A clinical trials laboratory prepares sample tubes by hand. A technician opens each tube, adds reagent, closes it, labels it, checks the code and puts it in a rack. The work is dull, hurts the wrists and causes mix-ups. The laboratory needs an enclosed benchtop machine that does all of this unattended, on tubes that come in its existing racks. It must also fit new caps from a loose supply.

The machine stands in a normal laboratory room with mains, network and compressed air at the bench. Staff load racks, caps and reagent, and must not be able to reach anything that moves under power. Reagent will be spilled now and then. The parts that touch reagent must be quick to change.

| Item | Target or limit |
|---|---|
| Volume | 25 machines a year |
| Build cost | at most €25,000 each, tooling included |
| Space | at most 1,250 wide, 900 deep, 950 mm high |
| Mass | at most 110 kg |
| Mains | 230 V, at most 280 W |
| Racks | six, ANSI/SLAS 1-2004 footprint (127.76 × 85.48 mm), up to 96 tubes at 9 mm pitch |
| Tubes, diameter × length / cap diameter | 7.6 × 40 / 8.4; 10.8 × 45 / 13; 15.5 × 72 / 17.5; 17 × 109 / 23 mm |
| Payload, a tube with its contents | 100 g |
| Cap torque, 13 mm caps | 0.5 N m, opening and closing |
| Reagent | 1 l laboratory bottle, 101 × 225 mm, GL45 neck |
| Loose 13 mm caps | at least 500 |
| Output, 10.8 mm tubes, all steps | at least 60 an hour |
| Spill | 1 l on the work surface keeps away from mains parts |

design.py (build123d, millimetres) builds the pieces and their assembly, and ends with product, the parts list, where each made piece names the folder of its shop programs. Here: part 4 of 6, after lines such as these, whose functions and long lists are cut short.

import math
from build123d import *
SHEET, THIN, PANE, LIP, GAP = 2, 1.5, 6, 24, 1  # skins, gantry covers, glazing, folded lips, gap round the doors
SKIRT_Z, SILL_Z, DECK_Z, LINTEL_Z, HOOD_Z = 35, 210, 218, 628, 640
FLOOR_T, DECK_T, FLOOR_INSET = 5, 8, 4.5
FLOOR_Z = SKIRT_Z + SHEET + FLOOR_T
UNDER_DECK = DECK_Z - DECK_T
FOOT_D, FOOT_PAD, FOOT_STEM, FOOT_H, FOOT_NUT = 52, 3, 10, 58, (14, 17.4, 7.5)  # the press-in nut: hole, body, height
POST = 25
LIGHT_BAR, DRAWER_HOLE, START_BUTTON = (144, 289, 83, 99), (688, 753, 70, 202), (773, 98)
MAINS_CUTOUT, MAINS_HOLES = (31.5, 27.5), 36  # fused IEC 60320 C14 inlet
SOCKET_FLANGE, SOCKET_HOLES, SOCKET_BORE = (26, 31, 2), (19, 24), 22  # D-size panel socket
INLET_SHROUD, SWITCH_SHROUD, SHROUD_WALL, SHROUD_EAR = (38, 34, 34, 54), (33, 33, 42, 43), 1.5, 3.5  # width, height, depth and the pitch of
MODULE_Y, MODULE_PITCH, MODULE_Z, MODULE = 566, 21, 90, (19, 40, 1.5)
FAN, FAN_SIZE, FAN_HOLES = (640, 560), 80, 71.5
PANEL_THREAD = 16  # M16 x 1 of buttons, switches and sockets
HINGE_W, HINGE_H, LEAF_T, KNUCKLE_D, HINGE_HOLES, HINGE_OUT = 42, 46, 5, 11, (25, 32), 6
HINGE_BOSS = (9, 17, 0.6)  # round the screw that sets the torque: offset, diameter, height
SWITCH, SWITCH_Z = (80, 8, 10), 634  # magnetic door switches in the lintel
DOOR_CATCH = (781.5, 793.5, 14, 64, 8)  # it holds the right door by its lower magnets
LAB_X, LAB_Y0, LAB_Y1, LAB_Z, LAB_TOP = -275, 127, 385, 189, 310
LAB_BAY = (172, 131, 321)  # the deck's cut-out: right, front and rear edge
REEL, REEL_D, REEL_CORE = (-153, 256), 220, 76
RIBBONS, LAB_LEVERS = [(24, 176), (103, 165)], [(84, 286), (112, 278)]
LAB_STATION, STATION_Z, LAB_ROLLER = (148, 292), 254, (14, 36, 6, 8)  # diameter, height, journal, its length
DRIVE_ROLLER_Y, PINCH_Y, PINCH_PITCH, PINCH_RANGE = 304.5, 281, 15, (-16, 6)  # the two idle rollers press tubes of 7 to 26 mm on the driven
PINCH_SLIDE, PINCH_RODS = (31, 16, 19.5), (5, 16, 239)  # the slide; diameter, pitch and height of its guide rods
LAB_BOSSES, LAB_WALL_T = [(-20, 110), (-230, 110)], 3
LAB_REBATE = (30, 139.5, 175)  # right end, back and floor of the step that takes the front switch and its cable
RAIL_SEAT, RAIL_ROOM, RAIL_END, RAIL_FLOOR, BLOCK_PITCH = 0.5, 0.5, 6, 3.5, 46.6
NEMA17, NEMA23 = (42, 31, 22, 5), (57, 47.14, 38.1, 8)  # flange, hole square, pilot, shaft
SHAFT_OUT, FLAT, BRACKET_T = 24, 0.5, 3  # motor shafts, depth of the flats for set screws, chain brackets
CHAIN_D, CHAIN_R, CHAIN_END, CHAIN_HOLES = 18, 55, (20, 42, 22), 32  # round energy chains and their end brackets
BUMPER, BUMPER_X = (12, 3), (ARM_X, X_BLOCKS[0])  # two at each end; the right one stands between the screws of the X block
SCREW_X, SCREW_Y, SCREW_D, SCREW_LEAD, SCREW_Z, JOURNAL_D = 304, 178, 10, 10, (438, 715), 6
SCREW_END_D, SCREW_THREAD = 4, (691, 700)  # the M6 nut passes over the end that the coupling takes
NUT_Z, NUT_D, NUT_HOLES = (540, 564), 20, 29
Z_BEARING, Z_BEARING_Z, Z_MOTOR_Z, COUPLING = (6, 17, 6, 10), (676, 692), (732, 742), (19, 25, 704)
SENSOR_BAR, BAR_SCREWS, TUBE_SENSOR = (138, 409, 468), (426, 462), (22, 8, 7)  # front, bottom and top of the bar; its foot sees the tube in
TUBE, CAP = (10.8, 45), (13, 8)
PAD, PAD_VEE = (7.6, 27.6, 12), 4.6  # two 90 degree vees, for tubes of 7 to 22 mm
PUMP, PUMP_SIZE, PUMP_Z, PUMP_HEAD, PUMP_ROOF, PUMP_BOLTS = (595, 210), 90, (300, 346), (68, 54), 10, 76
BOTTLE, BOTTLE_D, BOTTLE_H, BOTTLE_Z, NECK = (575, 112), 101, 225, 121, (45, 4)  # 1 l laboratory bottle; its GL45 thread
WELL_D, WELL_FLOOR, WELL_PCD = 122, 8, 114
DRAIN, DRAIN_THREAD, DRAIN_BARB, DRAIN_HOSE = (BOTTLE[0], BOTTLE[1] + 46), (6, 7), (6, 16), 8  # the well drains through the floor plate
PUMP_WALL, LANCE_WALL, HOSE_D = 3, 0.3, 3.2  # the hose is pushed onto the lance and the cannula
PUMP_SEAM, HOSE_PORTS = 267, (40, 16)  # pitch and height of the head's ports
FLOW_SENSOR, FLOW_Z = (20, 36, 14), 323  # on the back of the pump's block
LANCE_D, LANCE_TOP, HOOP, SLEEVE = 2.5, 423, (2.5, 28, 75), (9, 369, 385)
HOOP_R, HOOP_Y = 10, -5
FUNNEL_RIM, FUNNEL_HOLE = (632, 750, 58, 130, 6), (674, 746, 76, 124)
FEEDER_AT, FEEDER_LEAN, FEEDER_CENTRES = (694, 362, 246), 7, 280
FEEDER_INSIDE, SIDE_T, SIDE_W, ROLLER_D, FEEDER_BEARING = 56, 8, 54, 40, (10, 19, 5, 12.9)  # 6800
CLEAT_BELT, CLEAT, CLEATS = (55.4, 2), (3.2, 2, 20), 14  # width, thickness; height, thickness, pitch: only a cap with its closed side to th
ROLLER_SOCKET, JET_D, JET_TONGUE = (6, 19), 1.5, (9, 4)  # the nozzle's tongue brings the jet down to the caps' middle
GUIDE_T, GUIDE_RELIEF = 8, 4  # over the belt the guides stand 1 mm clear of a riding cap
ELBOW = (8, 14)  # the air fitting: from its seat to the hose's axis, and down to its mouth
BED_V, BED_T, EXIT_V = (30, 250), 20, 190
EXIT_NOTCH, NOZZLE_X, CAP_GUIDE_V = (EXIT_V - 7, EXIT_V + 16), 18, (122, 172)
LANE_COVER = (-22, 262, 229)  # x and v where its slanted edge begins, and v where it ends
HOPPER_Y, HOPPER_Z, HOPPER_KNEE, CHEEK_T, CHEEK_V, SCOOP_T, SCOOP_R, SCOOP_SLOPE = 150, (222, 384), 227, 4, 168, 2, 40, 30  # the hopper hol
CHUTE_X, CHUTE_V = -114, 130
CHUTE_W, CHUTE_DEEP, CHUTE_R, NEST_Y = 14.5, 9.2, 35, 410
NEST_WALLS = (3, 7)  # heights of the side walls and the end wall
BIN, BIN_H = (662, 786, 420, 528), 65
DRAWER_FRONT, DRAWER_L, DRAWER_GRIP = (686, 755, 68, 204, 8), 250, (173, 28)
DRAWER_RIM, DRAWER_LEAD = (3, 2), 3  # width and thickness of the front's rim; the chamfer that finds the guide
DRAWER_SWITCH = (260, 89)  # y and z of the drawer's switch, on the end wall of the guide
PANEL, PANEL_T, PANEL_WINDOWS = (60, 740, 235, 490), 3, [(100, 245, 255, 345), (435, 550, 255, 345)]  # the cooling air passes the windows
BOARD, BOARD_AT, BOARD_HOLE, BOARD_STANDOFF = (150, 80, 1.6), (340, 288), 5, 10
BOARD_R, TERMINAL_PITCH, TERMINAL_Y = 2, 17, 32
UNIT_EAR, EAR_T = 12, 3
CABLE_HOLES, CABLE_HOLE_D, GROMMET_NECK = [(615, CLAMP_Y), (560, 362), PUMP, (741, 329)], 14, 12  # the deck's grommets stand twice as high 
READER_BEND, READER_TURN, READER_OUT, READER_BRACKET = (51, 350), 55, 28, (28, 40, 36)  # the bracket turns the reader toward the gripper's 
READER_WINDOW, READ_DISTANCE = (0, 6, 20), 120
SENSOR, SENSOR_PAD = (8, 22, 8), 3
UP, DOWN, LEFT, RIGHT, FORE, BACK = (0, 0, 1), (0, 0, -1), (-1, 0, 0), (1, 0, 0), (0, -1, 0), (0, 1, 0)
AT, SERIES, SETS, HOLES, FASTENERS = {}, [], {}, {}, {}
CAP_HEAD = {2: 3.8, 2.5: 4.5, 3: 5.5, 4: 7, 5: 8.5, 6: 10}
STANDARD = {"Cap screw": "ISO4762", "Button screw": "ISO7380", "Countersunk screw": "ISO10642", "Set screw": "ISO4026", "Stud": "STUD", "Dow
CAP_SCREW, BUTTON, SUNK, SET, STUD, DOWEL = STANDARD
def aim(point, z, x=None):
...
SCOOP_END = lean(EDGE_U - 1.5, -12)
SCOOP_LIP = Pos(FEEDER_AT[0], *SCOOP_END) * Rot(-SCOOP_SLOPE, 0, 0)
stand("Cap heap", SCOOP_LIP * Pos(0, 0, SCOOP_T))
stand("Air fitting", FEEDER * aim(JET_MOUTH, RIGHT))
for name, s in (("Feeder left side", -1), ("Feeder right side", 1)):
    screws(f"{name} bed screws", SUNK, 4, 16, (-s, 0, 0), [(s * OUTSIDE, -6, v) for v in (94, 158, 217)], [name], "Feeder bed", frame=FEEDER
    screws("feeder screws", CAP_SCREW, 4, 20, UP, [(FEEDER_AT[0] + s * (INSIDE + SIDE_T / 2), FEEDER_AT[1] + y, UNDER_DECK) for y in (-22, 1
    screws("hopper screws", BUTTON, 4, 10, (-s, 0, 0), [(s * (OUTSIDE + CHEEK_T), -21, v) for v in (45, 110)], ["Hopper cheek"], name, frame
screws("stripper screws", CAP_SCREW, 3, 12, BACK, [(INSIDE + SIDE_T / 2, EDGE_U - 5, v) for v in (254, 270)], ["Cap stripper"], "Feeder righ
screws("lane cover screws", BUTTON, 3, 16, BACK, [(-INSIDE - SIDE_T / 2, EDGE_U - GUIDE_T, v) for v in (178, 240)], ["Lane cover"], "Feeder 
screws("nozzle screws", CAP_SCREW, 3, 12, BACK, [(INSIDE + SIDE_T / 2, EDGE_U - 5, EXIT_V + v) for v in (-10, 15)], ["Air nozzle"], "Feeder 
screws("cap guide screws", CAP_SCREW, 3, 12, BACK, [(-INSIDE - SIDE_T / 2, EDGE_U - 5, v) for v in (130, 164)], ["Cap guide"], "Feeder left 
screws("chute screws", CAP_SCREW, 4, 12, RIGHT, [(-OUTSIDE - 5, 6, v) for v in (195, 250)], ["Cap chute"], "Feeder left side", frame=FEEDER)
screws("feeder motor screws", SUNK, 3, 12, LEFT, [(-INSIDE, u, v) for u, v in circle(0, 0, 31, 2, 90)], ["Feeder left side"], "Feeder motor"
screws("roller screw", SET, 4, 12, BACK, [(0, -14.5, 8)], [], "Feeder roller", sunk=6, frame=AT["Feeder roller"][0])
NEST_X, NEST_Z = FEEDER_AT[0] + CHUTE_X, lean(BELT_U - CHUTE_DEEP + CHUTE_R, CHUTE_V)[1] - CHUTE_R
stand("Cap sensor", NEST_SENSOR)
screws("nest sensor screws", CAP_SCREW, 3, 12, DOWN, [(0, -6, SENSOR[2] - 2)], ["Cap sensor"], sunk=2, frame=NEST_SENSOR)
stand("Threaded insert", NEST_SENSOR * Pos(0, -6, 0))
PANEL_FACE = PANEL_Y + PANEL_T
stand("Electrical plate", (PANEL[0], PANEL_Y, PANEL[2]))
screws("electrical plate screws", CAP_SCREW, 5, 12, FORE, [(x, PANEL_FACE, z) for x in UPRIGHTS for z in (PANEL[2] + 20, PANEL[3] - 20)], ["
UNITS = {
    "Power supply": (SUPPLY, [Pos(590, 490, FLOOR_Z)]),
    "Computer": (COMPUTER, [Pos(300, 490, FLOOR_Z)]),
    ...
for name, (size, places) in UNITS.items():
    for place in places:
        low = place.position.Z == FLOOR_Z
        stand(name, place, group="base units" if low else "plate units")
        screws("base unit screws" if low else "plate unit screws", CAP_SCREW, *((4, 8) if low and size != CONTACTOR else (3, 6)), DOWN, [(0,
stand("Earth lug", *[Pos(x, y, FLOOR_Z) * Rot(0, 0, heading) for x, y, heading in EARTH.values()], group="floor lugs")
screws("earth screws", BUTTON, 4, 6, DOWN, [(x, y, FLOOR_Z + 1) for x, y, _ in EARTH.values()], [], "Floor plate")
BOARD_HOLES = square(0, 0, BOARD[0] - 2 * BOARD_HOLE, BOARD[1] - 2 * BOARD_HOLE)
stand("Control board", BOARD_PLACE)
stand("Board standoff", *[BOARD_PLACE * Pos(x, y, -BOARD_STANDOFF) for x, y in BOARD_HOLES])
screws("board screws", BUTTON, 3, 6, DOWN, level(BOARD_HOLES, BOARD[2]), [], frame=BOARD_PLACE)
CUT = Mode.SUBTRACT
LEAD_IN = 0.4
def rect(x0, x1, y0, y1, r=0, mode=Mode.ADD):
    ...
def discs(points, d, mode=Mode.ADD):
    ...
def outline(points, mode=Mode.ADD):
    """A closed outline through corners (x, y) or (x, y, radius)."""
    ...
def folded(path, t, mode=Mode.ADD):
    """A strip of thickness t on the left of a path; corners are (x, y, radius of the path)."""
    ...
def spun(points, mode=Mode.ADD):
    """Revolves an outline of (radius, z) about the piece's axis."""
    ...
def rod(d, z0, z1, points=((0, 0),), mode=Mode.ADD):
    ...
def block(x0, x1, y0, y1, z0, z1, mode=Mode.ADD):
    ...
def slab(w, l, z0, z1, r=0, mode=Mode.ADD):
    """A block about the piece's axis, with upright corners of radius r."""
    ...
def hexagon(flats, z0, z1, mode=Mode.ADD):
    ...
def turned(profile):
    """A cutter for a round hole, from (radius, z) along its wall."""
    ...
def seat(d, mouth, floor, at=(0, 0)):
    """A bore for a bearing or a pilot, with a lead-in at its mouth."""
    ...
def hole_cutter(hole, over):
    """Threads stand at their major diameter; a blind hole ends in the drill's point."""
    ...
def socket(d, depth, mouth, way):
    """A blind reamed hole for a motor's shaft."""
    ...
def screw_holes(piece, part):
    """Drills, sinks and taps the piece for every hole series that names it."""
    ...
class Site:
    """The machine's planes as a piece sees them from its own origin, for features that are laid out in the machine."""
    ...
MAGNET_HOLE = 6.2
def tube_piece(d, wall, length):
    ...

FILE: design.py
def make_clamp_pad():
    thick, wide, high = PAD
    with BuildPart() as part:
        with BuildSketch():
            outline([(0, -wide / 2, 3.2), (thick, -wide / 2), (thick, -PAD_VEE, 2), (thick - PAD_VEE, 0, 1), (thick, PAD_VEE, 2), (thick, wide / 2), (0, wide / 2, 3.2)])
        extrude(amount=high)
    return part.part


# ======================================================================== Pump and bottle

def pump_shell(high):
    with BuildPart() as part:
        slab(PUMP_SIZE, PUMP_SIZE, 0, high)
        slab(PUMP_SIZE - 2 * PUMP_WALL, PUMP_SIZE - 2 * PUMP_WALL, 0, high, mode=CUT)
    return part.part


def make_pump_stand():
    return pump_shell(PUMP_SEAM - DECK_Z)


def make_pump_riser():
    return pump_shell(PUMP_Z[0] - PUMP_SEAM)


def make_pump_block():
    high = PUMP_Z[1] - PUMP_Z[0]
    with BuildPart() as part:
        slab(PUMP_SIZE, PUMP_SIZE, 0, high, 2)
        slab(NEMA23[0] + 5, NEMA23[0] + 5, 0, high - PUMP_ROOF, 7.5, CUT)
        seat(NEMA23[2] + 0.1, high - PUMP_ROOF, high)  # NEMA 23 pilot
        screw_holes("Pump block", part)
    return part.part


def make_bottle_well():
    high = UNDER_DECK - BOTTLE_Z + WELL_FLOOR
    with BuildPart() as part:
        rod(WELL_D, 0, high)
        rod(BOTTLE_D + 1, WELL_FLOOR, high, mode=CUT)
        screw_holes("Bottle well", part)
    return part.part


def make_suction_lance():
    return tube_piece(LANCE_D, LANCE_WALL, LANCE_TOP - BOTTLE_Z - 8)


def make_hose_hoop():
    wire, wide, high = HOOP
    with BuildPart() as part:
        with BuildLine(Plane.XZ.offset(-HOOP_Y)):
            FilletPolyline((-wide / 2, 0), (-wide / 2, high), (wide / 2, high), (wide / 2, 0), radius=HOOP_R)
        with BuildSketch():
            discs([(-wide / 2, HOOP_Y)], wire)
        sweep()
    return part.part


def make_cap_funnel():
    at, (x0, x1, y0, y1) = Site("Cap funnel"), FUNNEL_HOLE
    with BuildPart() as part:
        with BuildSketch(at.top(DECK_Z)):
            rect(*FUNNEL_RIM[:4], 6)
        extrude(amount=FUNNEL_RIM[4])
        with BuildSketch(at.top(UNDER_DECK - 4)):
            rect(x0 + 0.5, x1 - 0.5, y0 + 0.5, y1 - 0.5, 4)
        extrude(amount=DECK_T + 4)
        with BuildSketch(at.front(y1 - 3)):
            outline([(x0 + 1, DECK_Z + FUNNEL_RIM[4]), (DRAWER_HOLE[0] + 6, UNDER_DECK - 4), (x1 - 3, UNDER_DECK - 4), (x1 - 3, DECK_Z + FUNNEL_RIM[4])])
        extrude(amount=y1 - y0 - 6, mode=CUT)
        at.screw_holes(part)
    return part.part


DRAWER_W, DRAWER_H = DRAWER_HOLE[1] - DRAWER_HOLE[0] - 2, DRAWER_HOLE[3] - DRAWER_HOLE[2] - 2


def make_drawer():
    with BuildPart() as part:
        block(-DRAWER_W / 2, DRAWER_W / 2, 0, DRAWER_L, 0, DRAWER_H)
        chamfer(part.edges().group_by(Axis.Y)[-1].sort_by(Axis.Z)[:3], DRAWER_LEAD)
        with BuildSketch(Plane.XY.offset(2)):
            rect(2 - DRAWER_W / 2, DRAWER_W / 2 - 2, 3, DRAWER_L - DRAWER_LEAD - 1, 3)
        extrude(amount=DRAWER_H, mode=CUT)
        with BuildSketch(Plane.XZ.offset(-DRAWER_L)):  # the switch's magnet, in the rear wall
            discs([(0, DRAWER_SWITCH[1] - DRAWER_HOLE[2] - 1)], MAGNET_HOLE)
        extrude(amount=3, mode=CUT)
        screw_holes("Drawer", part)
    return part.part


def make_drawer_guide():
    floor = DRAWER_HOLE[2] + 1 - FLOOR_Z
    with BuildPart() as part:
        block(-DRAWER_W / 2 - 6, DRAWER_W / 2 + 6, 0, 200, 0, floor + 12)
        block(-DRAWER_W / 2 - 0.4, DRAWER_W / 2 + 0.4, 0, 200, floor, floor + 12, CUT)
        block(-DRAWER_W / 2 - 6, DRAWER_W / 2 + 6, 200, 210, 0, DRAWER_SWITCH[1] + 6 - FLOOR_Z)  # the end wall carries the drawer's switch
        screw_holes("Drawer guide", part)
    return part.part


DRAWER_EDGE_R = 5


def make_drawer_front():
    at, thick, (z, d) = Site("Drawer front"), DRAWER_FRONT[4], DRAWER_GRIP
    with BuildPart() as part:
        for inset, high in ((0, DRAWER_RIM[1]), (DRAWER_RIM[0], thick)):
            with BuildSketch(at.front(0)):
                rect(*(edge + s * inset for edge, s in zip(DRAWER_FRONT, (1, -1, 1, -1))))
            extrude(amount=high)
        fillet(part.edges().filter_by(Axis.X).group_by(Axis.Y)[0], DRAWER_EDGE_R)
        with BuildSketch(at.front(3 - thick + 2)) as grip:  # two finger pockets leave a bar
            discs([(DRAWER_X, z)], d)
            rect(DRAWER_X - 2, DRAWER_X + 2, z - d, z + d, mode=CUT)
            fillet(grip.vertices().filter_by(lambda v: abs(abs(v.X - DRAWER_X) - 2) < 0.01), 2.2)
        extrude(amount=thick, mode=CUT)
        at.screw_holes(part)
    return part.part


# ======================================================================== Cap feeder

def feeder_side(piece, s):
    """s is -1 for the left side and 1 for the right."""
    tilt = math.radians(FEEDER_LEAN)
    foot = lambda u: (u, (DECK_Z - FEEDER_AT[2] + u * math.sin(tilt)) / math.cos(tilt))
    with BuildPart() as part:
        with BuildSketch(Plane.YZ.offset(s * INSIDE)):
            outline([foot(EDGE_U), foot(-EDGE_U), (-EDGE_U, FEEDER_CENTRES - EDGE_U, -EDGE_U), (EDGE_U, FEEDER_CENTRES - EDGE_U, -EDGE_U)])
            if s < 0:  # the caps' way out
                rect(EDGE_U - 10, BELT_U, *EXIT_NOTCH, 1.6, CUT)
            else:  # room for the nozzle's tongue
                rect(EDGE_U - 10, EDGE_U + JET_TONGUE[1] + 2, JET_MOUTH[2] - JET_TONGUE[0] / 2 - 0.2, JET_MOUTH[2] + JET_TONGUE[0] / 2 + 0.2, 2.2, CUT)
        extrude(amount=s * SIDE_T)
        bearing = turned([(FEEDER_BEARING[1] / 2 + LEAD_IN, 0), (FEEDER_BEARING[1] / 2, LEAD_IN), (FEEDER_BEARING[1] / 2, FEEDER_BEARING[2]), (7.5, FEEDER_BEARING[2]), (7.5, SIDE_T)])
        add([aim((s * INSIDE, 0, v), (s, 0, 0)) * bearing for v in (0, FEEDER_CENTRES)], mode=CUT)  # 6800 bearings
        screw_holes(piece, part)
    return part.part


def make_feeder_left_side():
    return feeder_side("Feeder left side", -1)


def make_feeder_right_side():
    return feeder_side("Feeder right side", 1)


def make_feeder_bed():
    with BuildPart() as part:
        block(-INSIDE, INSIDE, 0.1 - ROLLER_D / 2, 0.1 - ROLLER_D / 2 + BED_T, *BED_V)
        screw_holes("Feeder bed", part)
    return part.part


def make_feeder_roller():
    journal, out, wide, r = FEEDER_BEARING[0] / 2 - 0.02, FEEDER_BEARING[2], FEEDER_INSIDE, ROLLER_D / 2  # play for the retaining compound
    with BuildPart() as part:
        spun([(0, -out), (journal - LEAD_IN, -out), (journal, LEAD_IN - out), (journal, 0), (6.2, 0), (6.2, 1), (r, 1), (r, wide - 1), (6.2, wide - 1), (6.2, wide), (journal, wide),
              (journal, wide + out - LEAD_IN), (journal - LEAD_IN, wide + out), (0, wide + out)])
        socket(*ROLLER_SOCKET, (0, 0, -out), UP)
        screw_holes("Feeder roller", part)
    return part.part


def feeder_guide(piece, corners, jet=False, way_out=False):
    """A block on the front edges of the feeder's sides, from its corners in x and v; the caps pass under it."""
    with BuildPart() as part:
        with BuildSketch(Plane.XZ.offset(-EDGE_U)):
            outline(corners)
        extrude(amount=GUIDE_T)
        block(-INSIDE, INSIDE, EDGE_U - GUIDE_RELIEF, EDGE_U, 0, FEEDER_CENTRES, CUT)
        if way_out:
            block(-OUTSIDE, -INSIDE, EDGE_U - GUIDE_RELIEF, EDGE_U, *EXIT_NOTCH, CUT)
        if jet:
            block(INSIDE, OUTSIDE, EDGE_U, EDGE_U + JET_TONGUE[1], JET_MOUTH[2] - JET_TONGUE[0] / 2, JET_MOUTH[2] + JET_TONGUE[0] / 2)
        screw_holes(piece, part)
        if jet:  # it blows along the cleat
            add(hole_cutter({"at": JET_MOUTH, "along": LEFT, "d": JET_D, "depth": SIDE_T, "through": True}, 0.5), mode=CUT)
    return part.part


def make_cap_stripper():
    return feeder_guide("Cap stripper", [(-19, 259, 12), (14, 259, 3.5), (14, 248), (OUTSIDE, 248), (OUTSIDE, FEEDER_CENTRES), (-19, FEEDER_CENTRES)])


def make_air_nozzle():
    return feeder_guide("Air nozzle", [(NOZZLE_X, EXIT_V - 16), (OUTSIDE, EXIT_V - 16), (OUTSIDE, EXIT_V + 20), (NOZZLE_X, EXIT_V + 20)], jet=True)


def make_cap_guide():
    low, high = CAP_GUIDE_V
    return feeder_guide("Cap guide", [(-OUTSIDE, low), (-25, low), (-25, high), (-OUTSIDE, high)])


def make_lane_cover():
    """A clear plate from the nozzle to the chute: the jet drives the caps along between it and the belt."""
    low, right, (x, top, knee) = CAP_GUIDE_V[1] + 0.5, NOZZLE_X - 0.5, LANE_COVER
    return feeder_guide("Lane cover", [(-OUTSIDE, low), (right, low), (right, knee), (x, top, 8), (-OUTSIDE, top, 5)], way_out=True)


def make_hopper_cheek():
    at, (z0, z1) = Site("Hopper cheek"), HOPPER_Z
    with BuildPart() as part:
        with BuildSketch(at.side(FEEDER_AT[0] + OUTSIDE)):
            outline([(HOPPER_Y, z0, 5), (lean(-13, -25)[0], z0, 20), (*lean(-13, CHEEK_V), 3), (HOPPER_KNEE, z1, 20), (HOPPER_Y, z1)])
            discs([lean(0, 0)], 42, CUT)
        extrude(amount=CHEEK_T)
        at.screw_holes(part)
    return part.part


SCOOP_KNEE = SCOOP_END[1] + (SCOOP_END[0] - HOPPER_Y) * math.tan(math.radians(SCOOP_SLOPE))


def make_hopper_scoop():
    at = Site("Hopper scoop")
    with BuildPart() as part:
        with BuildSketch(at.side(FEEDER_AT[0])):
            folded([(HOPPER_Y, HOPPER_Z[1]), (HOPPER_Y, SCOOP_KNEE, SCOOP_R + SCOOP_T), SCOOP_END], SCOOP_T)
        extrude(amount=OUTSIDE, both=True)
        with Locations(at.own * SCOOP_LIP):  # a tongue closes the gap to the cleats
            block(0.5 - INSIDE, INSIDE - 0.5, -1, 4, 0, SCOOP_T)
    return part.part


def make_cap_chute():
    at, wall, back, tilt = Site("Cap chute"), 2.5, 5, math.radians(FEEDER_LEAN)

    def track(half, flare):
        """A band about the caps' way across the plate, which falls 15 degrees and then turns down."""
        rise = half / math.cos(math.radians(15))
        along = lambda x: EXIT_V + rise + (x + OUTSIDE) * math.tan(math.radians(15))
        folded([(20 - OUTSIDE, along(20 - OUTSIDE)), (CHUTE_X - half, along(CHUTE_X - half), 25 + half), (CHUTE_X - half, CHUTE_V)], 2 * half)
        if flare:
            outline([(-OUTSIDE, EXIT_V), (-OUTSIDE, along(-OUTSIDE) + flare), (-OUTSIDE - 20, along(-OUTSIDE - 20))])
        rect(-OUTSIDE, 0, 0, FEEDER_CENTRES, mode=CUT)

    def ramp(under, thick, end):
        """A band along the backward curve that lays the caps down closed side up, so far under their floor."""
        u, z = BELT_U - CHUTE_DEEP - under, NEST_Z - under
        folded([lean(u, CHUTE_V + 4), (lean(u, (z - FEEDER_AT[2] + u * math.sin(tilt)) / math.cos(tilt))[0], z, CHUTE_R + under), (end, z)], thick)

    with BuildPart() as part:
        with BuildSketch(Plane.XZ.offset(-BELT_U - back)):
            outline([(-OUTSIDE, 275), (-66, 275, 4), (-66, 205, 20), (CHUTE_X - 12, 188, 25), (CHUTE_X - 12, CHUTE_V), (CHUTE_X + 12, CHUTE_V), (CHUTE_X + 12, 156, 12), (-OUTSIDE, 175)])
        extrude(amount=back)
        block(-OUTSIDE - 5, -OUTSIDE, BELT_U + 1, 14, 182, 262)
        with BuildSketch(Plane.XZ.offset(-BELT_U)):
            track(CHUTE_W / 2 + wall, 9.5)
        extrude(amount=CHUTE_DEEP + wall)
        with BuildSketch(at.side(NEST_X)):
            ramp(wall, wall + CHUTE_DEEP + back, NEST_Y + CAP[0] / 2 + 4)
        extrude(amount=CHUTE_W / 2 + wall, both=True)
        at.block(NEST_X - 6, NEST_X + 6, NEST_Y - 20, NEST_Y + 8, NEST_Z - 10, NEST_Z - 1)
        with BuildSketch(at.side(NEST_X)):
            ramp(0, CHUTE_DEEP, NEST_Y + CAP[0] / 2)
        extrude(amount=CHUTE_W / 2, both=True, mode=CUT)
        for half, flare, high in ((CHUTE_W / 2, 9, CHUTE_DEEP), (2.5, 0, CHUTE_DEEP + wall)):
            with BuildSketch(Plane.XZ.offset(-BELT_U)):
                track(half, flare)
            extrude(amount=high, mode=CUT)
        for end, high in zip((CAP[0] / 2, 12), NEST_WALLS):  # the open nest; its end wall stops a cap above its centre of mass
            at.block(NEST_X - 12, NEST_X + 12, NEST_Y - 12, NEST_Y + end, NEST_Z + high, NEST_Z + 20, mode=CUT)
        with BuildSketch(at.top(NEST_Z)):  # room for the fingers
            discs(circle(NEST_X, NEST_Y, 18, 4, JAW_ANGLES[0]), 7.5)
        extrude(amount=NEST_WALLS[1], mode=CUT)
        with BuildSketch(at.top(NEST_Z - 10)):  # the sensor's window
            discs([(NEST_X, NEST_Y)], 4)
        extrude(amount=11, mode=CUT)
        add(at.own * AT["Threaded insert"][0] * turned([(2, 1), (2, -7)]), mode=CUT)
        at.screw_holes(part)
    return part.part


def make_cap_bin():
    w, l = BIN[1] - BIN[0], BIN[3] - BIN[2]
    with BuildPart() as part:
        slab(w, l, 0, BIN_H, 10)
        slab(w - 4, l - 4, 2, BIN_H, 8, CUT)
    return part.part


# ======================================================================== Electrics

def make_electrical_plate():
    at = Site("Electrical plate")
    with BuildPart() as part:
        with BuildSketch(at.front(PANEL_FACE)):
            rect(*PANEL, 4)
            for window in PANEL_WINDOWS:
                rect(*window, 10, CUT)
            discs([(BOARD_AT[0] + x, BOARD_AT[1] + z) for x, z in BOARD_HOLES], 4.2, CUT)
        extrude(amount=PANEL_T)
        at.screw_holes(part)
    return part.part


def make_reader_bracket():
    (foot, leg, high), turn = READER_BRACKET, math.radians(READER_TURN)
    with BuildPart() as part:
        with BuildSketch():
            folded([(foot, 0), (0, 0, 2 * SHEET), (-leg * math.cos(turn), -leg * math.sin(turn))], SHEET)
        extrude(amount=high / 2, both=True)
        screw_holes("Reader bracket", part)
    return part.part


def make_sensor_pad():
    with BuildPart() as part:
        slab(SENSOR[0] + 2, SENSOR[1], 0, SENSOR_PAD, 1)
        screw_holes("Sensor pad", part)
    return part.part


def make_control_board():
    with BuildPart() as part:
        slab(*BOARD[:2], 0, BOARD[2], BOARD_R)
        rod(3.2, 0, BOARD[2], BOARD_HOLES, CUT)
    return part.part


# ======================================================================== Standard parts

def fastener(piece):
    """A screw, stud or dowel by its name, such as Cap screw M4x12."""
    kind, d, length, _ = FASTENERS[piece]
    r, tip = d / 2, 0.12 * d
    shank = [(0, -length), (r - tip, -length), (r, tip - length)]
    with BuildPart() as part:
        if kind == CAP_SCREW:
            spun([*shank, (r, 0), (CAP_HEAD[d] / 2, 0), (CAP_HEAD[d] / 2, 0.9 * d), (CAP_HEAD[d] / 2 - 0.08 * d, d), (0, d)])
            hexagon(0.8 * d, 0.45 * d, d, CUT)
        elif kind == BUTTON:
            spun([*shank, (r, 0), (0.95 * d, 0), (0.95 * d, 0.08 * d), (0.72 * d, 0.38 * d), (0.39 * d, 0.55 * d), (0, 0.55 * d)])
            hexagon(0.62 * d, 0.1 * d, d, CUT)
        elif kind == SUNK:
            spun([*shank, (r, -0.62 * d), (1.12 * d, 0), (0, 0)])
            hexagon(0.62 * d, -0.44 * d, 0, CUT)
        elif kind == SET:
            spun([*shank, (r, 0), (0, 0)])
            hexagon(0.5 * d, -0.39 * length, 0, CUT)
        else:
            spun([(0, 0), *([(r, 0)] if kind == STUD else [(0.8 * r, 0), (r, 0.1 * d)]), (r, length - 0.1 * d), (0.8 * r, length), (0, length)])
    return part.part


def nut(d, flats, high):
    with BuildPart() as part:
        hexagon(flats, 0, high)
        edge = 0.06 * flats
        spun([(d / 2, 0), (flats / 2, 0), (0.6 * flats, edge * 1.3), (0.6 * flats, high - edge * 1.3), (flats / 2, high), (d / 2, high)], Mode.INTERSECT)
    return part.part


def revolved(*profile):
    with BuildPart() as part:
        spun(list(profile))
    return part.part


def ring(inside, outside, high):
    return tube_piece(outside, (outside - inside) / 2, high)


def inner_ring(bore, outside, wide, shoulder):
    return ring(bore, shoulder, wide)


def outer_ring(bore, outside, wide, shoulder):
    return ring(shoulder + (2 if bore == JOURNAL_D else 0.5), outside, wide)


def standoff(length):
    with BuildPart() as part:
        hexagon(7, 0, length)
        rod(4, -8, 0)
        rod(4, length - 9, length, mode=CUT)
    return part.part


def make_foot():
    with BuildPart() as part:
        spun([(0, 0), (FOOT_D / 2 - 1, 0, 1), (FOOT_D / 2 - 1, FOOT_PAD), (FOOT_D / 2, FOOT_PAD), (FOOT_D / 2, 8, 2), (9, 16), (FOOT_STEM / 2, 16), (FOOT_STEM / 2, FOOT_H), (0, FOOT_H)])
        hexagon(14, 16, 24)
    return part.part


def hinge_leaf(s):
    """s is -1 for the fixed leaf, which carries the pin, and 1 for the moving one."""
    r, centre = KNUCKLE_D / 2, [(0, -HINGE_OUT)]
    with BuildPart() as part:
        with BuildSketch(Plane.XZ):
            outline([(s * (r + 0.3), -HINGE_H / 2), (s * HINGE_W / 2, -HINGE_H / 2, 4), (s * HINGE_W / 2, HINGE_H / 2, 4), (s * (r + 0.3), HINGE_H / 2)][::s])
        extrude(amount=LEAF_T)
        for z0, z1 in ((-HINGE_H / 2, -10), (10, HINGE_H / 2)) if s < 0 else ((-9.9, 9.9),):
            with BuildSketch(Plane.XY.offset(z0)):
                discs(centre, KNUCKLE_D)
                rect(*sorted((s * 1, s * (r + 1))), -LEAF_T, 0)
            extrude(amount=z1 - z0)
        if s > 0:  # the boss, and in it the screw that sets the torque
            offset, d, high = HINGE_BOSS
            for across, start, end, mode in ((d + 1.6, -1, 0, CUT), (d, -1, high, Mode.ADD), (5.6, -1, high, CUT), (4.6, -1, high, Mode.ADD)):
                with BuildSketch(Plane.XZ.offset(LEAF_T + start)):
                    discs([(offset, 0)], across)
                    rect(-d, r + 0.3, -d, d, mode=CUT)
                extrude(amount=end - start, mode=mode)
        rod(5, -10, 10, centre) if s < 0 else rod(5.1, -10, 10, centre, CUT)
        screw_holes("Hinge fixed leaf" if s < 0 else "Hinge moving leaf", part)
    return part.part


def rail_section(size, play=0, mode=Mode.ADD):
    half, high = size[0] / 2 + play, size[1]
    right = [(half, 0), (half, high - 4), (half - 1, high - 3), (half, high - 2), (half, high + play)]
    outline([*right, *[(-y, z) for y, z in right[::-1]]], mode)


def rail(size, holes, end=RAIL_END):
    spots = [(k * size[2], 0) for k in range(holes)]
    with BuildPart() as part:
        with BuildSketch(Plane.YZ.offset(-end)):
            rail_section(size)
        extrude(amount=spots[-1][0] + 2 * end)
        rod(3.5, 0, size[1], spots, CUT)
        rod(6, size[1] - 4.5, size[1], spots, CUT)
    return part.part


def rail_block(piece, size):
    with BuildPart() as part:
        for inset, length in ((0, size[4] - 12), (0.5, size[4])):
            with BuildSketch(Plane.YZ):
                rect(inset - size[3] / 2, size[3] / 2 - inset, 3, size[5] - inset)
                rail_section(size, 0.03, CUT)
            extrude(amount=length / 2, both=True)
        screw_holes(piece, part)
    return part.part


def stepper(piece, size, length, extra):
    """The case, with its face on z = 0; extra is the length of encoder and brake."""
    flange, holes, pilot, shaft = size
    with BuildPart() as part:
        slab(flange, flange, 0, length, 5)
        if size == NEMA23:
            with BuildSketch(Plane.XY.offset(5)):
                with Locations(*square(0, 0, holes + 4)):
                    RectangleRounded(14, 14, 4)
            extrude(amount=length, mode=CUT)
        rod(flange - 5, length, length + extra)
        rod(pilot, -1.6, 0)
        rod(shaft + 0.1, -2, length - 5, mode=CUT)
        block(-8, 8, flange / 2 - 6, flange / 2, length + 3, length + 12)
        screw_holes(piece, part)
    return part.part


def motor_shaft(d, out, inside):
    with BuildPart() as part:
        rod(d, -out, inside)
        block(-d, d, -d, FLAT - d / 2, -out, -4, CUT)
    return part.part

def gearmotor(piece, d, length, pilot, shaft):
    with BuildPart() as part:
        spun([(0, 25), (shaft / 2 + 0.05, 25), (shaft / 2 + 0.05, -2), (pilot / 2, -2), (pilot / 2, 0), (d / 2, 0), (d / 2, 30), (d / 2 - 0.5, 30), (d / 2 - 0.5, 31), (d / 2, 31),
              (d / 2, length - 12), (d / 2 - 1, length - 12), (d / 2 - 1, length), (0, length)])
        screw_holes(piece, part)
    return part.part


def pulley(piece, d, belt, bore, hub=None):
    half = belt[0] / 2 + 1
    with BuildPart() as part:
        rod(d, -half, half)
        rod(d / 14, -half, half, circle(0, 0, d - d / 30, 20, 9), CUT)
        rod(d + 5, -half - 1, -half)
        rod(d + 5, half, half + 1)
        if hub:
            rod(hub[0], half + 1, hub[1])
        rod(bore, -half - 1, 20, mode=CUT)
        screw_holes(piece, part)
    return part.part


def idler_stud(belt, d, drop, length):
    """The idler's fixed part: a threaded shank, a collar that is drop below the belt's middle, and a head."""
    half = belt[0] / 2 + 2.2
    with BuildPart() as part:
        rod(d, -drop - length, half)
        hexagon(2 * d + 1, -drop, -half)
        rod(2 * d, half, half + 3)
        hexagon(0.8 * d, half, half + 3, CUT)
    return part.part


def belt_loop(d, belt, centres):
    with BuildPart() as part:
        with BuildSketch():
            with Locations((centres / 2, 0)):
                SlotCenterToCenter(centres, d + 2 * belt[1])
                SlotCenterToCenter(centres, d, mode=CUT)
        extrude(amount=belt[0] / 2, both=True)
    return part.part


def make_chain_end():
    length, wide, high = CHAIN_END
    with BuildPart() as part:
        with BuildSketch(Plane.YZ):
            outline([(-wide / 2, 0), (wide / 2, 0), (wide / 2, 4), (high / 2, 4), (high / 2, high, 5), (-high / 2, high, 5), (-high / 2, 4), (-wide / 2, 4)])
            discs([(0, high / 2)], CHAIN_D - 1, CUT)
        extrude(amount=-length)
        screw_holes("Chain end", part)
    return part.part


def make_ball_screw():
    shoulder, step, top = (z - SCREW_Z[0] for z in (Z_BEARING_Z[1] - 2 * Z_BEARING[2], SCREW_THREAD[1], SCREW_Z[1]))
    with BuildPart() as part:
        spun([(0, 0), (SCREW_D / 2 - 0.5, 0), (SCREW_D / 2, 0.5), (SCREW_D / 2, shoulder), (JOURNAL_D / 2, shoulder), (JOURNAL_D / 2, step - 0.6), (JOURNAL_D / 2 - 0.6, step),
              (SCREW_END_D / 2, step), (SCREW_END_D / 2, top), (0, top)])
        block(-3, 3, -4, FLAT - SCREW_END_D / 2, top - 11, top, CUT)
    return part.part


def make_ball_nut():
    with BuildPart() as part:
        slab(NUT_D + 2, NUT_HOLES + 9, 0, 6, 6)
        rod(NUT_D, -28, 0)
        rod(SCREW_D + 0.1, -28, 6, mode=CUT)
        screw_holes("Ball nut", part)
    return part.part


def make_coupling():
    r, length, low, high = COUPLING[0] / 2, COUPLING[1], SCREW_END_D / 2, NEMA17[3] / 2
    with BuildPart() as part:
        spun([(low, 0), (r, 0), (r, 8), (r - 2, 9), (r - 2, length - 9), (r, length - 8), (r, length), (high, length), (high, 12), (low, 12)])
        screw_holes("Coupling", part)
    return part.part


def sensor(piece, face):
    """Its sensing spot is sunk at the height face."""
    with BuildPart() as part:
        slab(SENSOR[0], SENSOR[1], 0, SENSOR[2], 1)
        rod(5, face - 0.3, face + 0.3, [(0, 7)], CUT)
        screw_holes(piece, part)
    return part.part


def make_door_switch():
    with BuildPart() as part:
        slab(SWITCH[0], SWITCH[2], 0, SWITCH[1], 1)
        screw_holes("Door switch", part)
    return part.part


def make_door_catch():
    with BuildPart() as part:
        slab(DOOR_CATCH[1] - DOOR_CATCH[0], DOOR_CATCH[3] - DOOR_CATCH[2], 0, DOOR_CATCH[4], 2)
        screw_holes("Door catch", part)
    return part.part


def grommet(hole, wall):
    r = hole / 2
    return revolved((r - 2.5, -wall - 1.5), (r, -wall - 1.5), (r + 0.8, -wall), (r, -wall), (r, 0), (r + 2, 0), (r + 2, 1.5, 1), (r - 2.5, 1.5))


def make_deck_grommet():
    r = CABLE_HOLE_D / 2
    return revolved((r - 2.5, -DECK_T - 1.5), (r, -DECK_T - 1.5), (r + 0.8, -DECK_T), (r, -DECK_T), (r, 0), (r + 2, 0), (r + 2, 1.5, 1), (r - 0.5, 1.5), (r - 1, GROMMET_NECK), (r - 2.5, GROMMET_NECK))


def make_drain_nipple():
    (d, length), (barb, out) = DRAIN_THREAD, DRAIN_BARB
    with BuildPart() as part:
        spun([(0, -length), (d / 2, -length), (d / 2, out - 5), (barb / 2 + 0.5, out - 5), (barb / 2 - 0.5, out), (0, out)])
        hexagon(10, 0, 4)
        rod(4, -length, out, mode=CUT)
    return part.part


def make_press_in_nut():
    hole, body, high = FOOT_NUT
    knurl = hole / 2 + 0.045
    return revolved((FOOT_STEM / 2, -high), (body / 2, -high), (body / 2, 0), (knurl, 0), (knurl, 2.2), (FOOT_STEM / 2, 2.2))


def make_air_fitting():
    out, down = ELBOW
    with BuildPart() as part:
        spun([(0, -3), (1.5, -3), (1.5, 0), (4, 0), (4, out + 4, 1), (0, out + 4)])
        for d, start, mode in ((7.5, 0, Mode.ADD), (4, 4, CUT), (2.2, -1.4, CUT)):
            with BuildSketch(Plane.XZ.offset(start)):
                discs([(0, out)], d)
            extrude(amount=down - start, mode=mode)
        rod(1.6, -3, out, mode=CUT)
    return part.part


def make_code_reader():
    with BuildPart() as part:
        block(-10, 22, -14, 18, 0, 3)
        block(-10, 10, -7, 18, 0, 20)
        block(-6, 6, -23, -7, 5, 17)
        block(-10, 10, -21, -17, 7, 15)
        block(-8, -2, 18, 44, 0, 6)
        rod(26, 6, 12, [(-8, 41)])
        rod(10, READER_WINDOW[2] - 1, READER_WINDOW[2], [READER_WINDOW[:2]], CUT)
        with BuildSketch(Plane.XZ.offset(32)):
            discs([(0, 11)], 5.5)
        extrude(amount=-10)
        screw_holes("Code reader", part)
    return part.part


def make_flow_sensor():
    w, l, high = FLOW_SENSOR
    with BuildPart() as part:
        slab(w, l, 0, high, 2)
        block(-3 - HOSE_D / 2, -3 + HOSE_D / 2, -l, l, 9 - HOSE_D / 2, high, CUT)  # the hose is pressed into this slot
        screw_holes("Flow sensor", part)
    return part.part


def make_tube_sensor():
    l, w, high = TUBE_SENSOR
    with BuildPart() as part:
        slab(l, w, 0, high, 1)
        block(l / 2 - 0.3, l / 2, -2, 2, 1.5, high - 1.5, CUT)  # its window
        screw_holes("Tube sensor", part)
    return part.part


def shroud(piece, w, l, deep, pitch):
    """An insulating cup over mains terminals, with two ears and a slot that grips the leads."""
    with BuildPart() as part:
        slab(w, l, 0, deep, 5)
        slab(pitch + 9, 9, 0, SHROUD_EAR, 4)
        slab(w - 2 * SHROUD_WALL, l - 2 * SHROUD_WALL, 0, deep - SHROUD_WALL, 5 - SHROUD_WALL, CUT)
        slab(17, 7, 0, deep, 3.4, CUT)
        screw_holes(piece, part)
    return part.part


def make_round_socket():
    r = SOCKET_BORE / 2
    with BuildPart() as part:
        slab(*SOCKET_FLANGE[:2], 0, SOCKET_FLANGE[2], 3.5)
        rod(SOCKET_BORE, -20, 0)
        rod(2 * r - 2, 0, 5)
        rod(2 * r - 6, -10, 5, mode=CUT)
        rod(9, -10, 1)
        screw_holes("Round socket", part)
    return part.part


def panel_body(length, *head):
    """A round unit for a 16 mm hole: its head's outline stands on z = 0."""
    spun([(0, -length), (PANEL_THREAD / 2 - 1, -length), (PANEL_THREAD / 2 - 1, -14), (PANEL_THREAD / 2, -14), (PANEL_THREAD / 2, 0), *head])


def round_unit(length, *head):
    with BuildPart() as part:
        panel_body(length, *head)
    return part.part


def make_main_switch():
    with BuildPart() as part:
        panel_body(34, (0, 0))
        slab(28, 28, 0, 12, 3)
        slab(8, 24, 12, 19, 3.5)
    return part.part


def make_air_inlet():
    with BuildPart() as part:
        panel_body(18, (7, 0), (7, 16), (5, 17), (5, 21), (6.5, 22), (6.5, 26), (4.5, 27), (4.5, 31), (3, 31), (3, -18), (0, -18))
        hexagon(19, 0, 5)
        rod(6, -18, 31, mode=CUT)
    return part.part


def make_mains_inlet():
    with BuildPart() as part:
        slab(34, 44, 0, 2, 8)
        slab(MAINS_CUTOUT[0] - 0.4, MAINS_CUTOUT[1] - 0.4, -24, 0, 3.5)
        block(-13, 3, -12, 12, -14, 2, CUT)
        for x, y in ((-7, -7), (-3, 0), (-7, 7)):
            block(x - 2, x + 2, y - 1, y + 1, -14, -2)
        block(5, 13, -11, 11, 2, 4)  # fuse drawer
        screw_holes("Mains inlet", part)
    return part.part


def port_module(piece):
    with BuildPart() as part:
        slab(*MODULE[:2], 0, MODULE[2], 1)
        if piece == "Network socket":
            slab(15.4, 17.4, -22, 0, 1)
            slab(11.8, 13, -13, MODULE[2], mode=CUT)
        screw_holes(piece, part)
    return part.part


def sticker(box, thick, r):
    with BuildPart() as part:
        slab(box[1] - box[0], box[3] - box[2], 0, thick, r)
    return part.part


def make_light_bar():
    w, h = LIGHT_BAR[1] - LIGHT_BAR[0], LIGHT_BAR[3] - LIGHT_BAR[2]
    with BuildPart() as part:
        slab(w - 0.6, h - 0.6, -12, SHEET, 1)
        slab(w + 38, h + 4, -SHEET, 0, 3)
        screw_holes("Light bar", part)
    return part.part


def make_fan():
    with BuildPart() as part:
        slab(FAN_SIZE, FAN_SIZE, 0, 25, 4)
        rod(FAN_SIZE - 4, 0, 25, mode=CUT)
        rod(32, 0, 23)
        with PolarLocations(0, 4, 45):
            block(0, FAN_SIZE / 2 - 1, -2, 2, 0, 3)
        with PolarLocations(26, 7):
            with Locations((0, 0, 14)):
                Box(22, 18, 1.2, rotation=(40, 0, 0))
        screw_holes("Fan", part)
    return part.part


def cased_unit(piece):
    """A bought electrical unit: a finned case with two ears, and a row of plug-in terminals along each of its ends."""
    w, l, high = UNITS[piece][0]
    with BuildPart() as part:
        slab(w, l, 0, high, 2)
        slab(min(w, 40) - 6, l + 2 * UNIT_EAR, 0, EAR_T, 3)
        with BuildSketch(Plane.XY.offset(high - 1.5)):
            with GridLocations(7, 0, int(w / 7) - 1, 1):
                Rectangle(3, l - 34)
        extrude(amount=2, mode=CUT)
        for s in (-1, 1):
            block(5 - w / 2, w / 2 - 5, *sorted((s * (l / 2 - 12), s * (l / 2 - 2))), high, high + 7)
        screw_holes(piece, part)
    return part.part


def make_labeller():  # print head, platen, liner take-up and their motors lie inside
    at, (bay, fore, back), deck = Site("Labeller"), LAB_BAY, LAB_PLATE_Z
    with BuildPart() as part:
        for z0, z1, inset in ((FLOOR_Z + POST, LAB_Z, -1), (LAB_Z, deck, 1)):
            with BuildSketch(at.top(z0)):
                outline([(LAB_X + 6 + inset, fore + 1 + inset, 2), (bay - 3, fore + 1 + inset, 4), (bay - 3, back - 2, 4), (-4, back - 2), (-4, LAB_Y1 - 6), (LAB_X + 6 + inset, LAB_Y1 - 6, 2)])
            extrude(amount=z1 - z0)
        at.block(LAB_X, LAB_REBATE[0], LAB_Y0, *LAB_REBATE[1:], LAB_Z, mode=CUT)
        for x, z in LAB_BOSSES:
            at.block(x - 10, x + 10, LAB_Y1 - 6, LAB_Y1 - LAB_WALL_T, z - 10, z + 10)
        at.block(-241, -200, 372, 378, deck, 296)  # bracket behind the reel, with its screw
        with BuildSketch(at.front(372)):
            discs([(-218, 272)], 7)
        extrude(amount=3)
        at.block(-75, -20, 340, 376, deck, 300)  # print unit
        at.block(-40, 40, 290, 316, deck, 300)
        at.block(53, 88, 268, 316, deck, 286)  # applicator bridge
        at.block(88, 122, 268, 300, 278, 286)
        at.block(113, 119, 270, 280, deck, 278)
        at.block(128, bay - 3, 253, 314, deck, STATION_Z)  # tube station
        at.block(88, 138, 311, 314, STATION_Z, 286)  # peel edge
        x, half, (y0, y1) = LAB_STATION[0], PINCH_SLIDE[0] / 2 + 0.5, (PINCH_Y + way + s * (PINCH_SLIDE[1] / 2 + 0.5) for way, s in zip(PINCH_RANGE, (-1, 1)))
        at.block(x - half, x + half, y0, y1, STATION_Z - PINCH_SLIDE[2] - 0.5, STATION_Z, mode=CUT)
        with BuildSketch(at.front(y1)):
            discs(grid(x, PINCH_RODS[2], 2, 1, PINCH_RODS[1], 0), PINCH_RODS[0])
        extrude(amount=y1 - y0)
        with BuildSketch(at.top(STATION_Z)):
            discs(LAB_ROLLERS[:1], LAB_ROLLER[2] + 0.1)
        extrude(amount=-LAB_ROLLER[3] - 0.5, mode=CUT)
        with BuildSketch(at.top(deck)):
            discs([REEL, *RIBBONS], 9.9)
        extrude(amount=49.5)
        at.screw_holes(part)
    return part.part


def make_label_reel():
    r, core = REEL_D / 2, REEL_CORE / 2
    return revolved((5, 0), (core, 0), (core, 3), (r, 3, 1), (r, 8, 1), (core, 8), (core, 31), (r, 31), (r, 34), (core, 34), (core, 64, 2), (0, 64), (0, 50), (5, 50))


def make_pinch_slide():
    w, l, high = PINCH_SLIDE
    with BuildPart() as part:
        slab(w, l, -high, 0, 1)
        rod(LAB_ROLLER[2] + 0.1, -LAB_ROLLER[3] - 0.5, 0, grid(0, 0, 2, 1, PINCH_PITCH, 0), CUT)
        with BuildSketch(Plane.XZ):
            discs(grid(0, PINCH_RODS[2] - STATION_Z, 2, 1, PINCH_RODS[1], 0), PINCH_RODS[0] + 0.1)
        extrude(amount=l / 2, both=True, mode=CUT)
    return part.part


def make_label_roller():
    d, high, journal, length = LAB_ROLLER
    return revolved((0, -length), (journal / 2, -length), (journal / 2, 0), (d / 2, 0), (d / 2, high, 1), (0, high))


def linear_actuator(piece, flange, size):
    """The case of a captive stepper, with its face on z = 0; a spline inside keeps the rod from turning."""
    with BuildPart() as part:
        slab(flange[0], flange[0], -size[0], 0, 3)
        rod(flange[2], 0, 2)
        rod(size[1] + 0.1, 4 - size[0], 2, mode=CUT)
        screw_holes(piece, part)
    return part.part


def actuator_rod(_, d, length, thread_d):
    return revolved((0, -length), (d / 2, -length), (d / 2, 0), (thread_d / 2, 0), (thread_d / 2, 2 * thread_d), (0, 2 * thread_d))


def make_hoop_sleeve():
    r, bore, high = SLEEVE[0] / 2, HOOP[0] / 2 - 0.03, SLEEVE[2] - SLEEVE[1]
    ribs = [(radius, k * high / 3 + z) for k in range(3) for radius, z in ((r - 2, 0), (r, 2), (r, high / 3 - 2))]
    return revolved((bore, 0), *ribs, (r - 2, high), (bore, high))


def make_pump_head():
    half, high = PUMP_HEAD[0] / 2, PUMP_HEAD[1]
    with BuildPart() as part:
        with BuildSketch(Plane.YZ):
            outline([(-half, 0), (half, 0), (half, high - 10, 2), (half - 12, high - 10), (half - 12, high, 3), (26 - half, high, 4), (-half, high - 17, 4)])
        extrude(amount=half, both=True)
        block(half, half + 2, -18, 12, 23, 29)  # the latch
        rod(9, high - 10, high - 6, [(half - 10, half - 6)])  # the hose clamp's screw
        rod(46, 0, 28, mode=CUT)
        with BuildSketch(Plane.XZ.offset(-half)):  # the hose's way in and out
            discs([(s * HOSE_PORTS[0] / 2, HOSE_PORTS[1]) for s in (-1, 1)], 5)
        extrude(amount=half, mode=CUT)
        screw_holes("Pump head", part)
    return part.part


def make_pump_rotor():
    with BuildPart() as part:
        rod(30, 1, 26)
        rod(12, 5, 24, circle(0, 0, 32, 3))
        with BuildSketch():
            Circle(NEMA23[3] / 2)
            rect(-5, 5, -5, FLAT - NEMA23[3] / 2, mode=CUT)
        extrude(amount=PUMP_FACE + SHAFT_OUT - PUMP_Z[1], mode=CUT)
    return part.part


def make_bottle():
    r, neck, wall = BOTTLE_D / 2, NECK[0] / 2, 3
    return revolved((0, 0), (r, 0, 8), (r, 137, 25), (neck, 189, 6), (neck, 191), (neck + 2, 191), (neck + 2, 196), (neck, 196), (neck, BOTTLE_H), (neck - wall, BOTTLE_H), (neck - wall, 188, 8), (r - wall, 136, 22), (r - wall, 4, 6), (0, 4))


def make_bottle_cap():
    with BuildPart() as part:
        spun([(0, 0), (19, 0), (19, 4), (NECK[0] / 2, 4), (NECK[0] / 2, -3), (25, -3), (25, 7, 2), (0, 7)])
        rod(LANCE_D - 0.08, 0, 7, mode=CUT)
        ports = grid(0, HOOP_Y, 2, 1, HOOP[1], 0)
        rod(6, 7, 10, ports)
        rod(HOOP[0] - 0.08, 0, 10, ports, CUT)
        rod(2, 0, 7, [(0, 10)], CUT)  # vent
    return part.part


def make_feeder_belt():
    wide, thick = CLEAT_BELT
    with BuildPart() as part:
        with BuildSketch(Plane.YZ):
            with Locations((0, FEEDER_CENTRES / 2)):
                SlotCenterToCenter(FEEDER_CENTRES, ROLLER_D + 2 * thick, rotation=90)
            for v in CLEAT_V:
                rect(BELT_U - CLEAT[0], CLEAT[0] - BELT_U, v, v + CLEAT[1])
            for v, start in ((FEEDER_CENTRES, 30), (0, 210)):
                with Locations((0, v)):
                    with PolarLocations(CLEAT[0] / 2 - BELT_U - 0.5, 3, start, 180):
                        Rectangle(CLEAT[0] + 1, CLEAT[1])
            with Locations((0, FEEDER_CENTRES / 2)):
                SlotCenterToCenter(FEEDER_CENTRES, ROLLER_D, rotation=90, mode=CUT)
        extrude(amount=wide / 2, both=True)
    return part.part


def sample_tube(d, length):
    r = d / 2
    return revolved((0, 0), (r, 0, 0.3 * d), (r, length), (r - 0.8, length), (r - 0.8, 1, 0.25 * d), (0, 1))


def screw_cap(d, high, tube):
    return revolved((tube / 2, 0), (d / 2, 0), (d / 2, high - 0.6), (d / 2 - 0.6, high), (0, high), (0, high - 3), (tube / 2, high - 3))


def capped_tube(tube, cap):
    r, top = tube[0] / 2, tube[1] + 3
    return revolved((0, 0), (r - 1, 0), (r, 1), (r, top - cap[1]), (cap[0] / 2, top - cap[1]), (cap[0] / 2, top), (0, top))


def make_cap_heap():
    r, pitch = CAP[0] / 2, CAP[0] - 0.7
    rows = [(-r - 4 - pitch * (k + row / 2), r + 0.86 * pitch * row) for row in range(6) for k in range(11 - 2 * row)]
    with BuildPart() as part:
        with BuildSketch(Plane.YZ):
            discs(rows, CAP[0])
        extrude(amount=4 * CAP[1], both=True)
    return part.part


def make_ribbon_spool():
    with BuildPart() as part:
        spun([(5, 0), (18, 0), (18, 87), (0, 87), (0, 50), (5, 50)])
        screw_holes("Ribbon spool", part)
    return part.part


def make_labeller_knob():
    with BuildPart() as part:
        spun([(0, -5), (2, -5), (2, 0), (11, 0), (11, 19, 2), (0, 19)])
        rod(3, 3, 19, circle(0, 0, 23.4, 12), CUT)
    return part.part


def make_earth_lug():
    with BuildPart() as part:
        rod(9, 0, 1)
        block(0, 14, -2.5, 2.5, 0, 1)
        block(7, 14, -2.5, 2.5, 0, 4)
        rod(4.3, 0, 1, mode=CUT)
    return part.part


# ======================================================================== What each piece is

YEARLY = 25
PLATE, SKIN, ACRYLIC, ACETAL, NYLON = "aluminium 6061-T6", "aluminium 5052-H32", "acrylic", "acetal (POM)", "PA12"
WHITE, GLAZING, ANODISED, BLUE, BLACK = "white paint", "#0098ff clear", "aluminium", "#3a2ad8 anodised aluminium", "black plastic"
MILKY = "#dfe6ec plastic"
MADE = {
    (PLATE, ANODISED): [
        "Floor plate", "Deck", "Deck rim", "Lintel", "Base post", "Upright", "Labeller bar", "Catch post", "Right post", "Left post", "Corner post", "Hinge backing plate", "Cover key",
        "X beam", "X carriage", "Carriage web", "Carriage lug", "Rail stop", "X motor post", "X motor plate", "X belt block", "X belt clamp", "Tensioner", "Tension lug", "X chain bracket",
        "Arm beam", "Arm nose", "Y carriage", "Y motor plate", "Y belt clamp", "Y chain bracket", "Head plate", "Z slide", "Nut block", "Screw bearing block", "Bearing retainer", "Z motor plate",
        "Spindle housing", "Gripper motor plate", "Bearing spacer", "Inner spacer", "Spindle retainer", "Sensor bar", "Cannula holder", "Rack store", "Rack base", "Rack pedestal", "Rack top", "Rack 96",
        "Sensor pad", "Clamp post", "Clamp body", "Clamp lid", "Pump stand", "Pump riser", "Feeder roller", "Feeder left side", "Feeder right side", "Cap stripper", "Air nozzle", "Cap guide"],
    (PLATE, "#2c2c30 anodised aluminium"): ["Hinge post", "Black rack base", "Black rack top"],
    (PLATE, "#55504c anodised aluminium"): ["Drawer front", "Inlet pocket"],
    (PLATE, BLUE): ["Collar", "Jaw guide", "Pump block"],
    (SKIN, WHITE): ["Front skirt", "Right panel", "Left panel", "Rear panel", "Hood front", "Hood rear", "Roof", "Partition", "Drive cover", "Hatch", "Labeller housing", "Labeller rear wall",
                    "Right handle", "Left handle", "Corner strip", "Arm left cover", "Arm right cover", "Head cover", "Slide cover", "Reader bracket"],
    (SKIN, ANODISED): ["Connector plate", "Chain tray", "Electrical plate"],
    (ACRYLIC, GLAZING): ["Front door", "Right door", "Left door", "Corner pane", "Labeller cover", "Labeller cover end", "Grip cup"],
    (ACRYLIC, "clear"): ["Hopper cheek", "Hopper scoop", "Lane cover"],
    ("stainless steel 303", "stainless steel"): ["Spindle", "Cam shaft", "Cam collar", "Finger", "Clamp jaw"],
    ("stainless steel 316", "stainless steel"): ["Cannula", "Suction lance", "Hose hoop"],
    ("steel C45", "blackened steel"): ["Spindle gear", "Spindle pinion"],
    ("phosphor bronze", "bronze"): ["Cam disc", "Jaw cover"],
    (ACETAL, "white plastic"): ["Bottle well", "Drawer guide", "Feeder bed", "Rack 24", "Rack 12", "Drip tray"],
    (NYLON, "white plastic"): ["Cap chute", "Cap funnel", "Cap bin", "Drawer"],
    ("rubber NBR", "black rubber"): ["Clamp pad", "Rail buffer"],
    ("FR4", "green plastic"): ["Control board"],
}
SAME_SHAPE = {"Black rack base": "Rack base", "Black rack top": "Rack top"}
PIECES = {name: {"folder": SAME_SHAPE.get(name, name).lower().replace(" ", "_"), "material": material, "finish": finish} for (material, finish), names in MADE.items() for name in names}

for name, (kind, *_, size) in FASTENERS.items():
    PIECES[name] = {"bought": f"{STANDARD[kind]} {size}"}
for name, standard in {
    "Foot nut": "ISO4035 M10", "Panel nut": "ISO4035 M16x1", "Screw nut, thread lock": "ISO4035 M6", "Rod nut, thread lock": "ISO4032 M3", "Nut M4": "ISO4032 M4", "Clinch nut M4": "CLINCH M4", "Board standoff": "STANDOFF M3x10",
    "Threaded insert": "INSERT M3x5", "Door magnet": "MAGNET 6x3", "Bumper": f"FOOT {BUMPER[0]}x{BUMPER[1]}", "Spindle bearing outer": "BEARING 6802", "Spindle bearing inner": "BEARING 6802",
    "Feeder bearing outer": "BEARING 6800", "Feeder bearing inner": "BEARING 6800",
}.items():
    PIECES[name] = {"bought": standard}


def bought(what, material, finish, grams, **more):
    """A unit from a catalogue, with the grams of each of its parts."""
    for name, mass in grams.items():
        PIECES[name] = {"bought": what, "material": material, "finish": finish, "grams": mass, **more}


STEEL, STAINLESS, PLASTIC = "steel C45", "stainless steel 304", "PA6"
bought("levelling foot 52 mm, M10 stem", STAINLESS, "#6a6460 paint", {"Foot": 110})
bought("knurled press-in nut M10 for a 14 mm hole", STEEL, "zinc steel", {"Press-in nut": 10})
bought("magnetic door catch 50 x 12 x 8, 20 N", PLASTIC, "#b8b8bc plastic", {"Door catch": 12})
bought("torque hinge 42 x 46, 1.5 Nm", "zinc", "#45403e paint", {"Hinge fixed leaf": 22, "Hinge moving leaf": 20})
bought("knurled thumb screw M5 x 12", STAINLESS, "stainless steel", {"Hatch knob": 16})
bought("rating plate, self-adhesive", "PET", "#e4e6f4 plastic", {"Rating plate": 3})
bought("LED status light bar 24 V 2 W", "PC", "#2fe6ff plastic", {"Light bar": 40})
bought("push button 16 mm, 24 V 1 A", STAINLESS, "stainless steel", {"Start button": 18})
bought("emergency stop button 16 mm, 2 NC, 24 V 3 A", PLASTIC, "#c0281e plastic", {"Stop button": 30})
bought("rotary main switch 2-pole 250 V 10 A", PLASTIC, "#66666a plastic", {"Main switch": 45})
bought("insulating terminal shroud with cord grip for a 16 mm main switch", "PC V0", BLACK, {"Switch shroud": 12})
bought("insulating terminal shroud with cord grip for a C14 inlet", "PC V0", BLACK, {"Inlet shroud": 12})
bought("blanking strip, self-adhesive", "PET", "#b8b8bc plastic", {"Blanking strip": 1})
bought("D-size panel socket 5-pole 24 V", "brass C360", "chrome", {"Round socket": 22})
bought("compressed air bulkhead plug DN 7.2", "brass C360", "chrome", {"Air inlet": 45})
bought("mains inlet IEC C14 250 V 10 A with fuse T4A", PLASTIC, BLACK, {"Mains inlet": 25})
bought("RJ45 panel socket", PLASTIC, "#b8b8bc plastic", {"Network socket": 14})
bought("blanking module 19 x 40", PLASTIC, "#b8b8bc plastic", {"Blank module": 2})
bought("fan 80 x 25, 24 V 2 W", PLASTIC, BLACK, {"Fan": 80})
bought("magnetic door switch 24 V, 2 NO", PLASTIC, BLACK, {"Door switch": 20})
bought("inductive sensor 8 x 22 for all metals, range 3 mm, 24 V PNP", PLASTIC, BLACK, {"Sensor": 8})
bought("diffuse optical sensor 8 x 22, range 30 mm, 24 V PNP", PLASTIC, BLACK, {"Cap sensor": 6})
bought("optical sensor 8 x 22 with background suppression, range 60 mm, 24 V PNP", PLASTIC, "#d8dce0 plastic", {"Tube sensor": 6})
bought("2D code reader with lamp, USB 5 V 2 W", PLASTIC, "#55606a plastic", {"Code reader": 45})
bought("air bubble and flow sensor 24 V for 3.2 x 1.6 hose", PLASTIC, "#55606a plastic", {"Flow sensor": 20})
bought("toothed ring terminal M4 for protective earth", "copper", "zinc steel", {"Earth lug": 1})
bought("grommet for a 10 mm hole", "rubber", "black rubber", {"Grommet": 1})
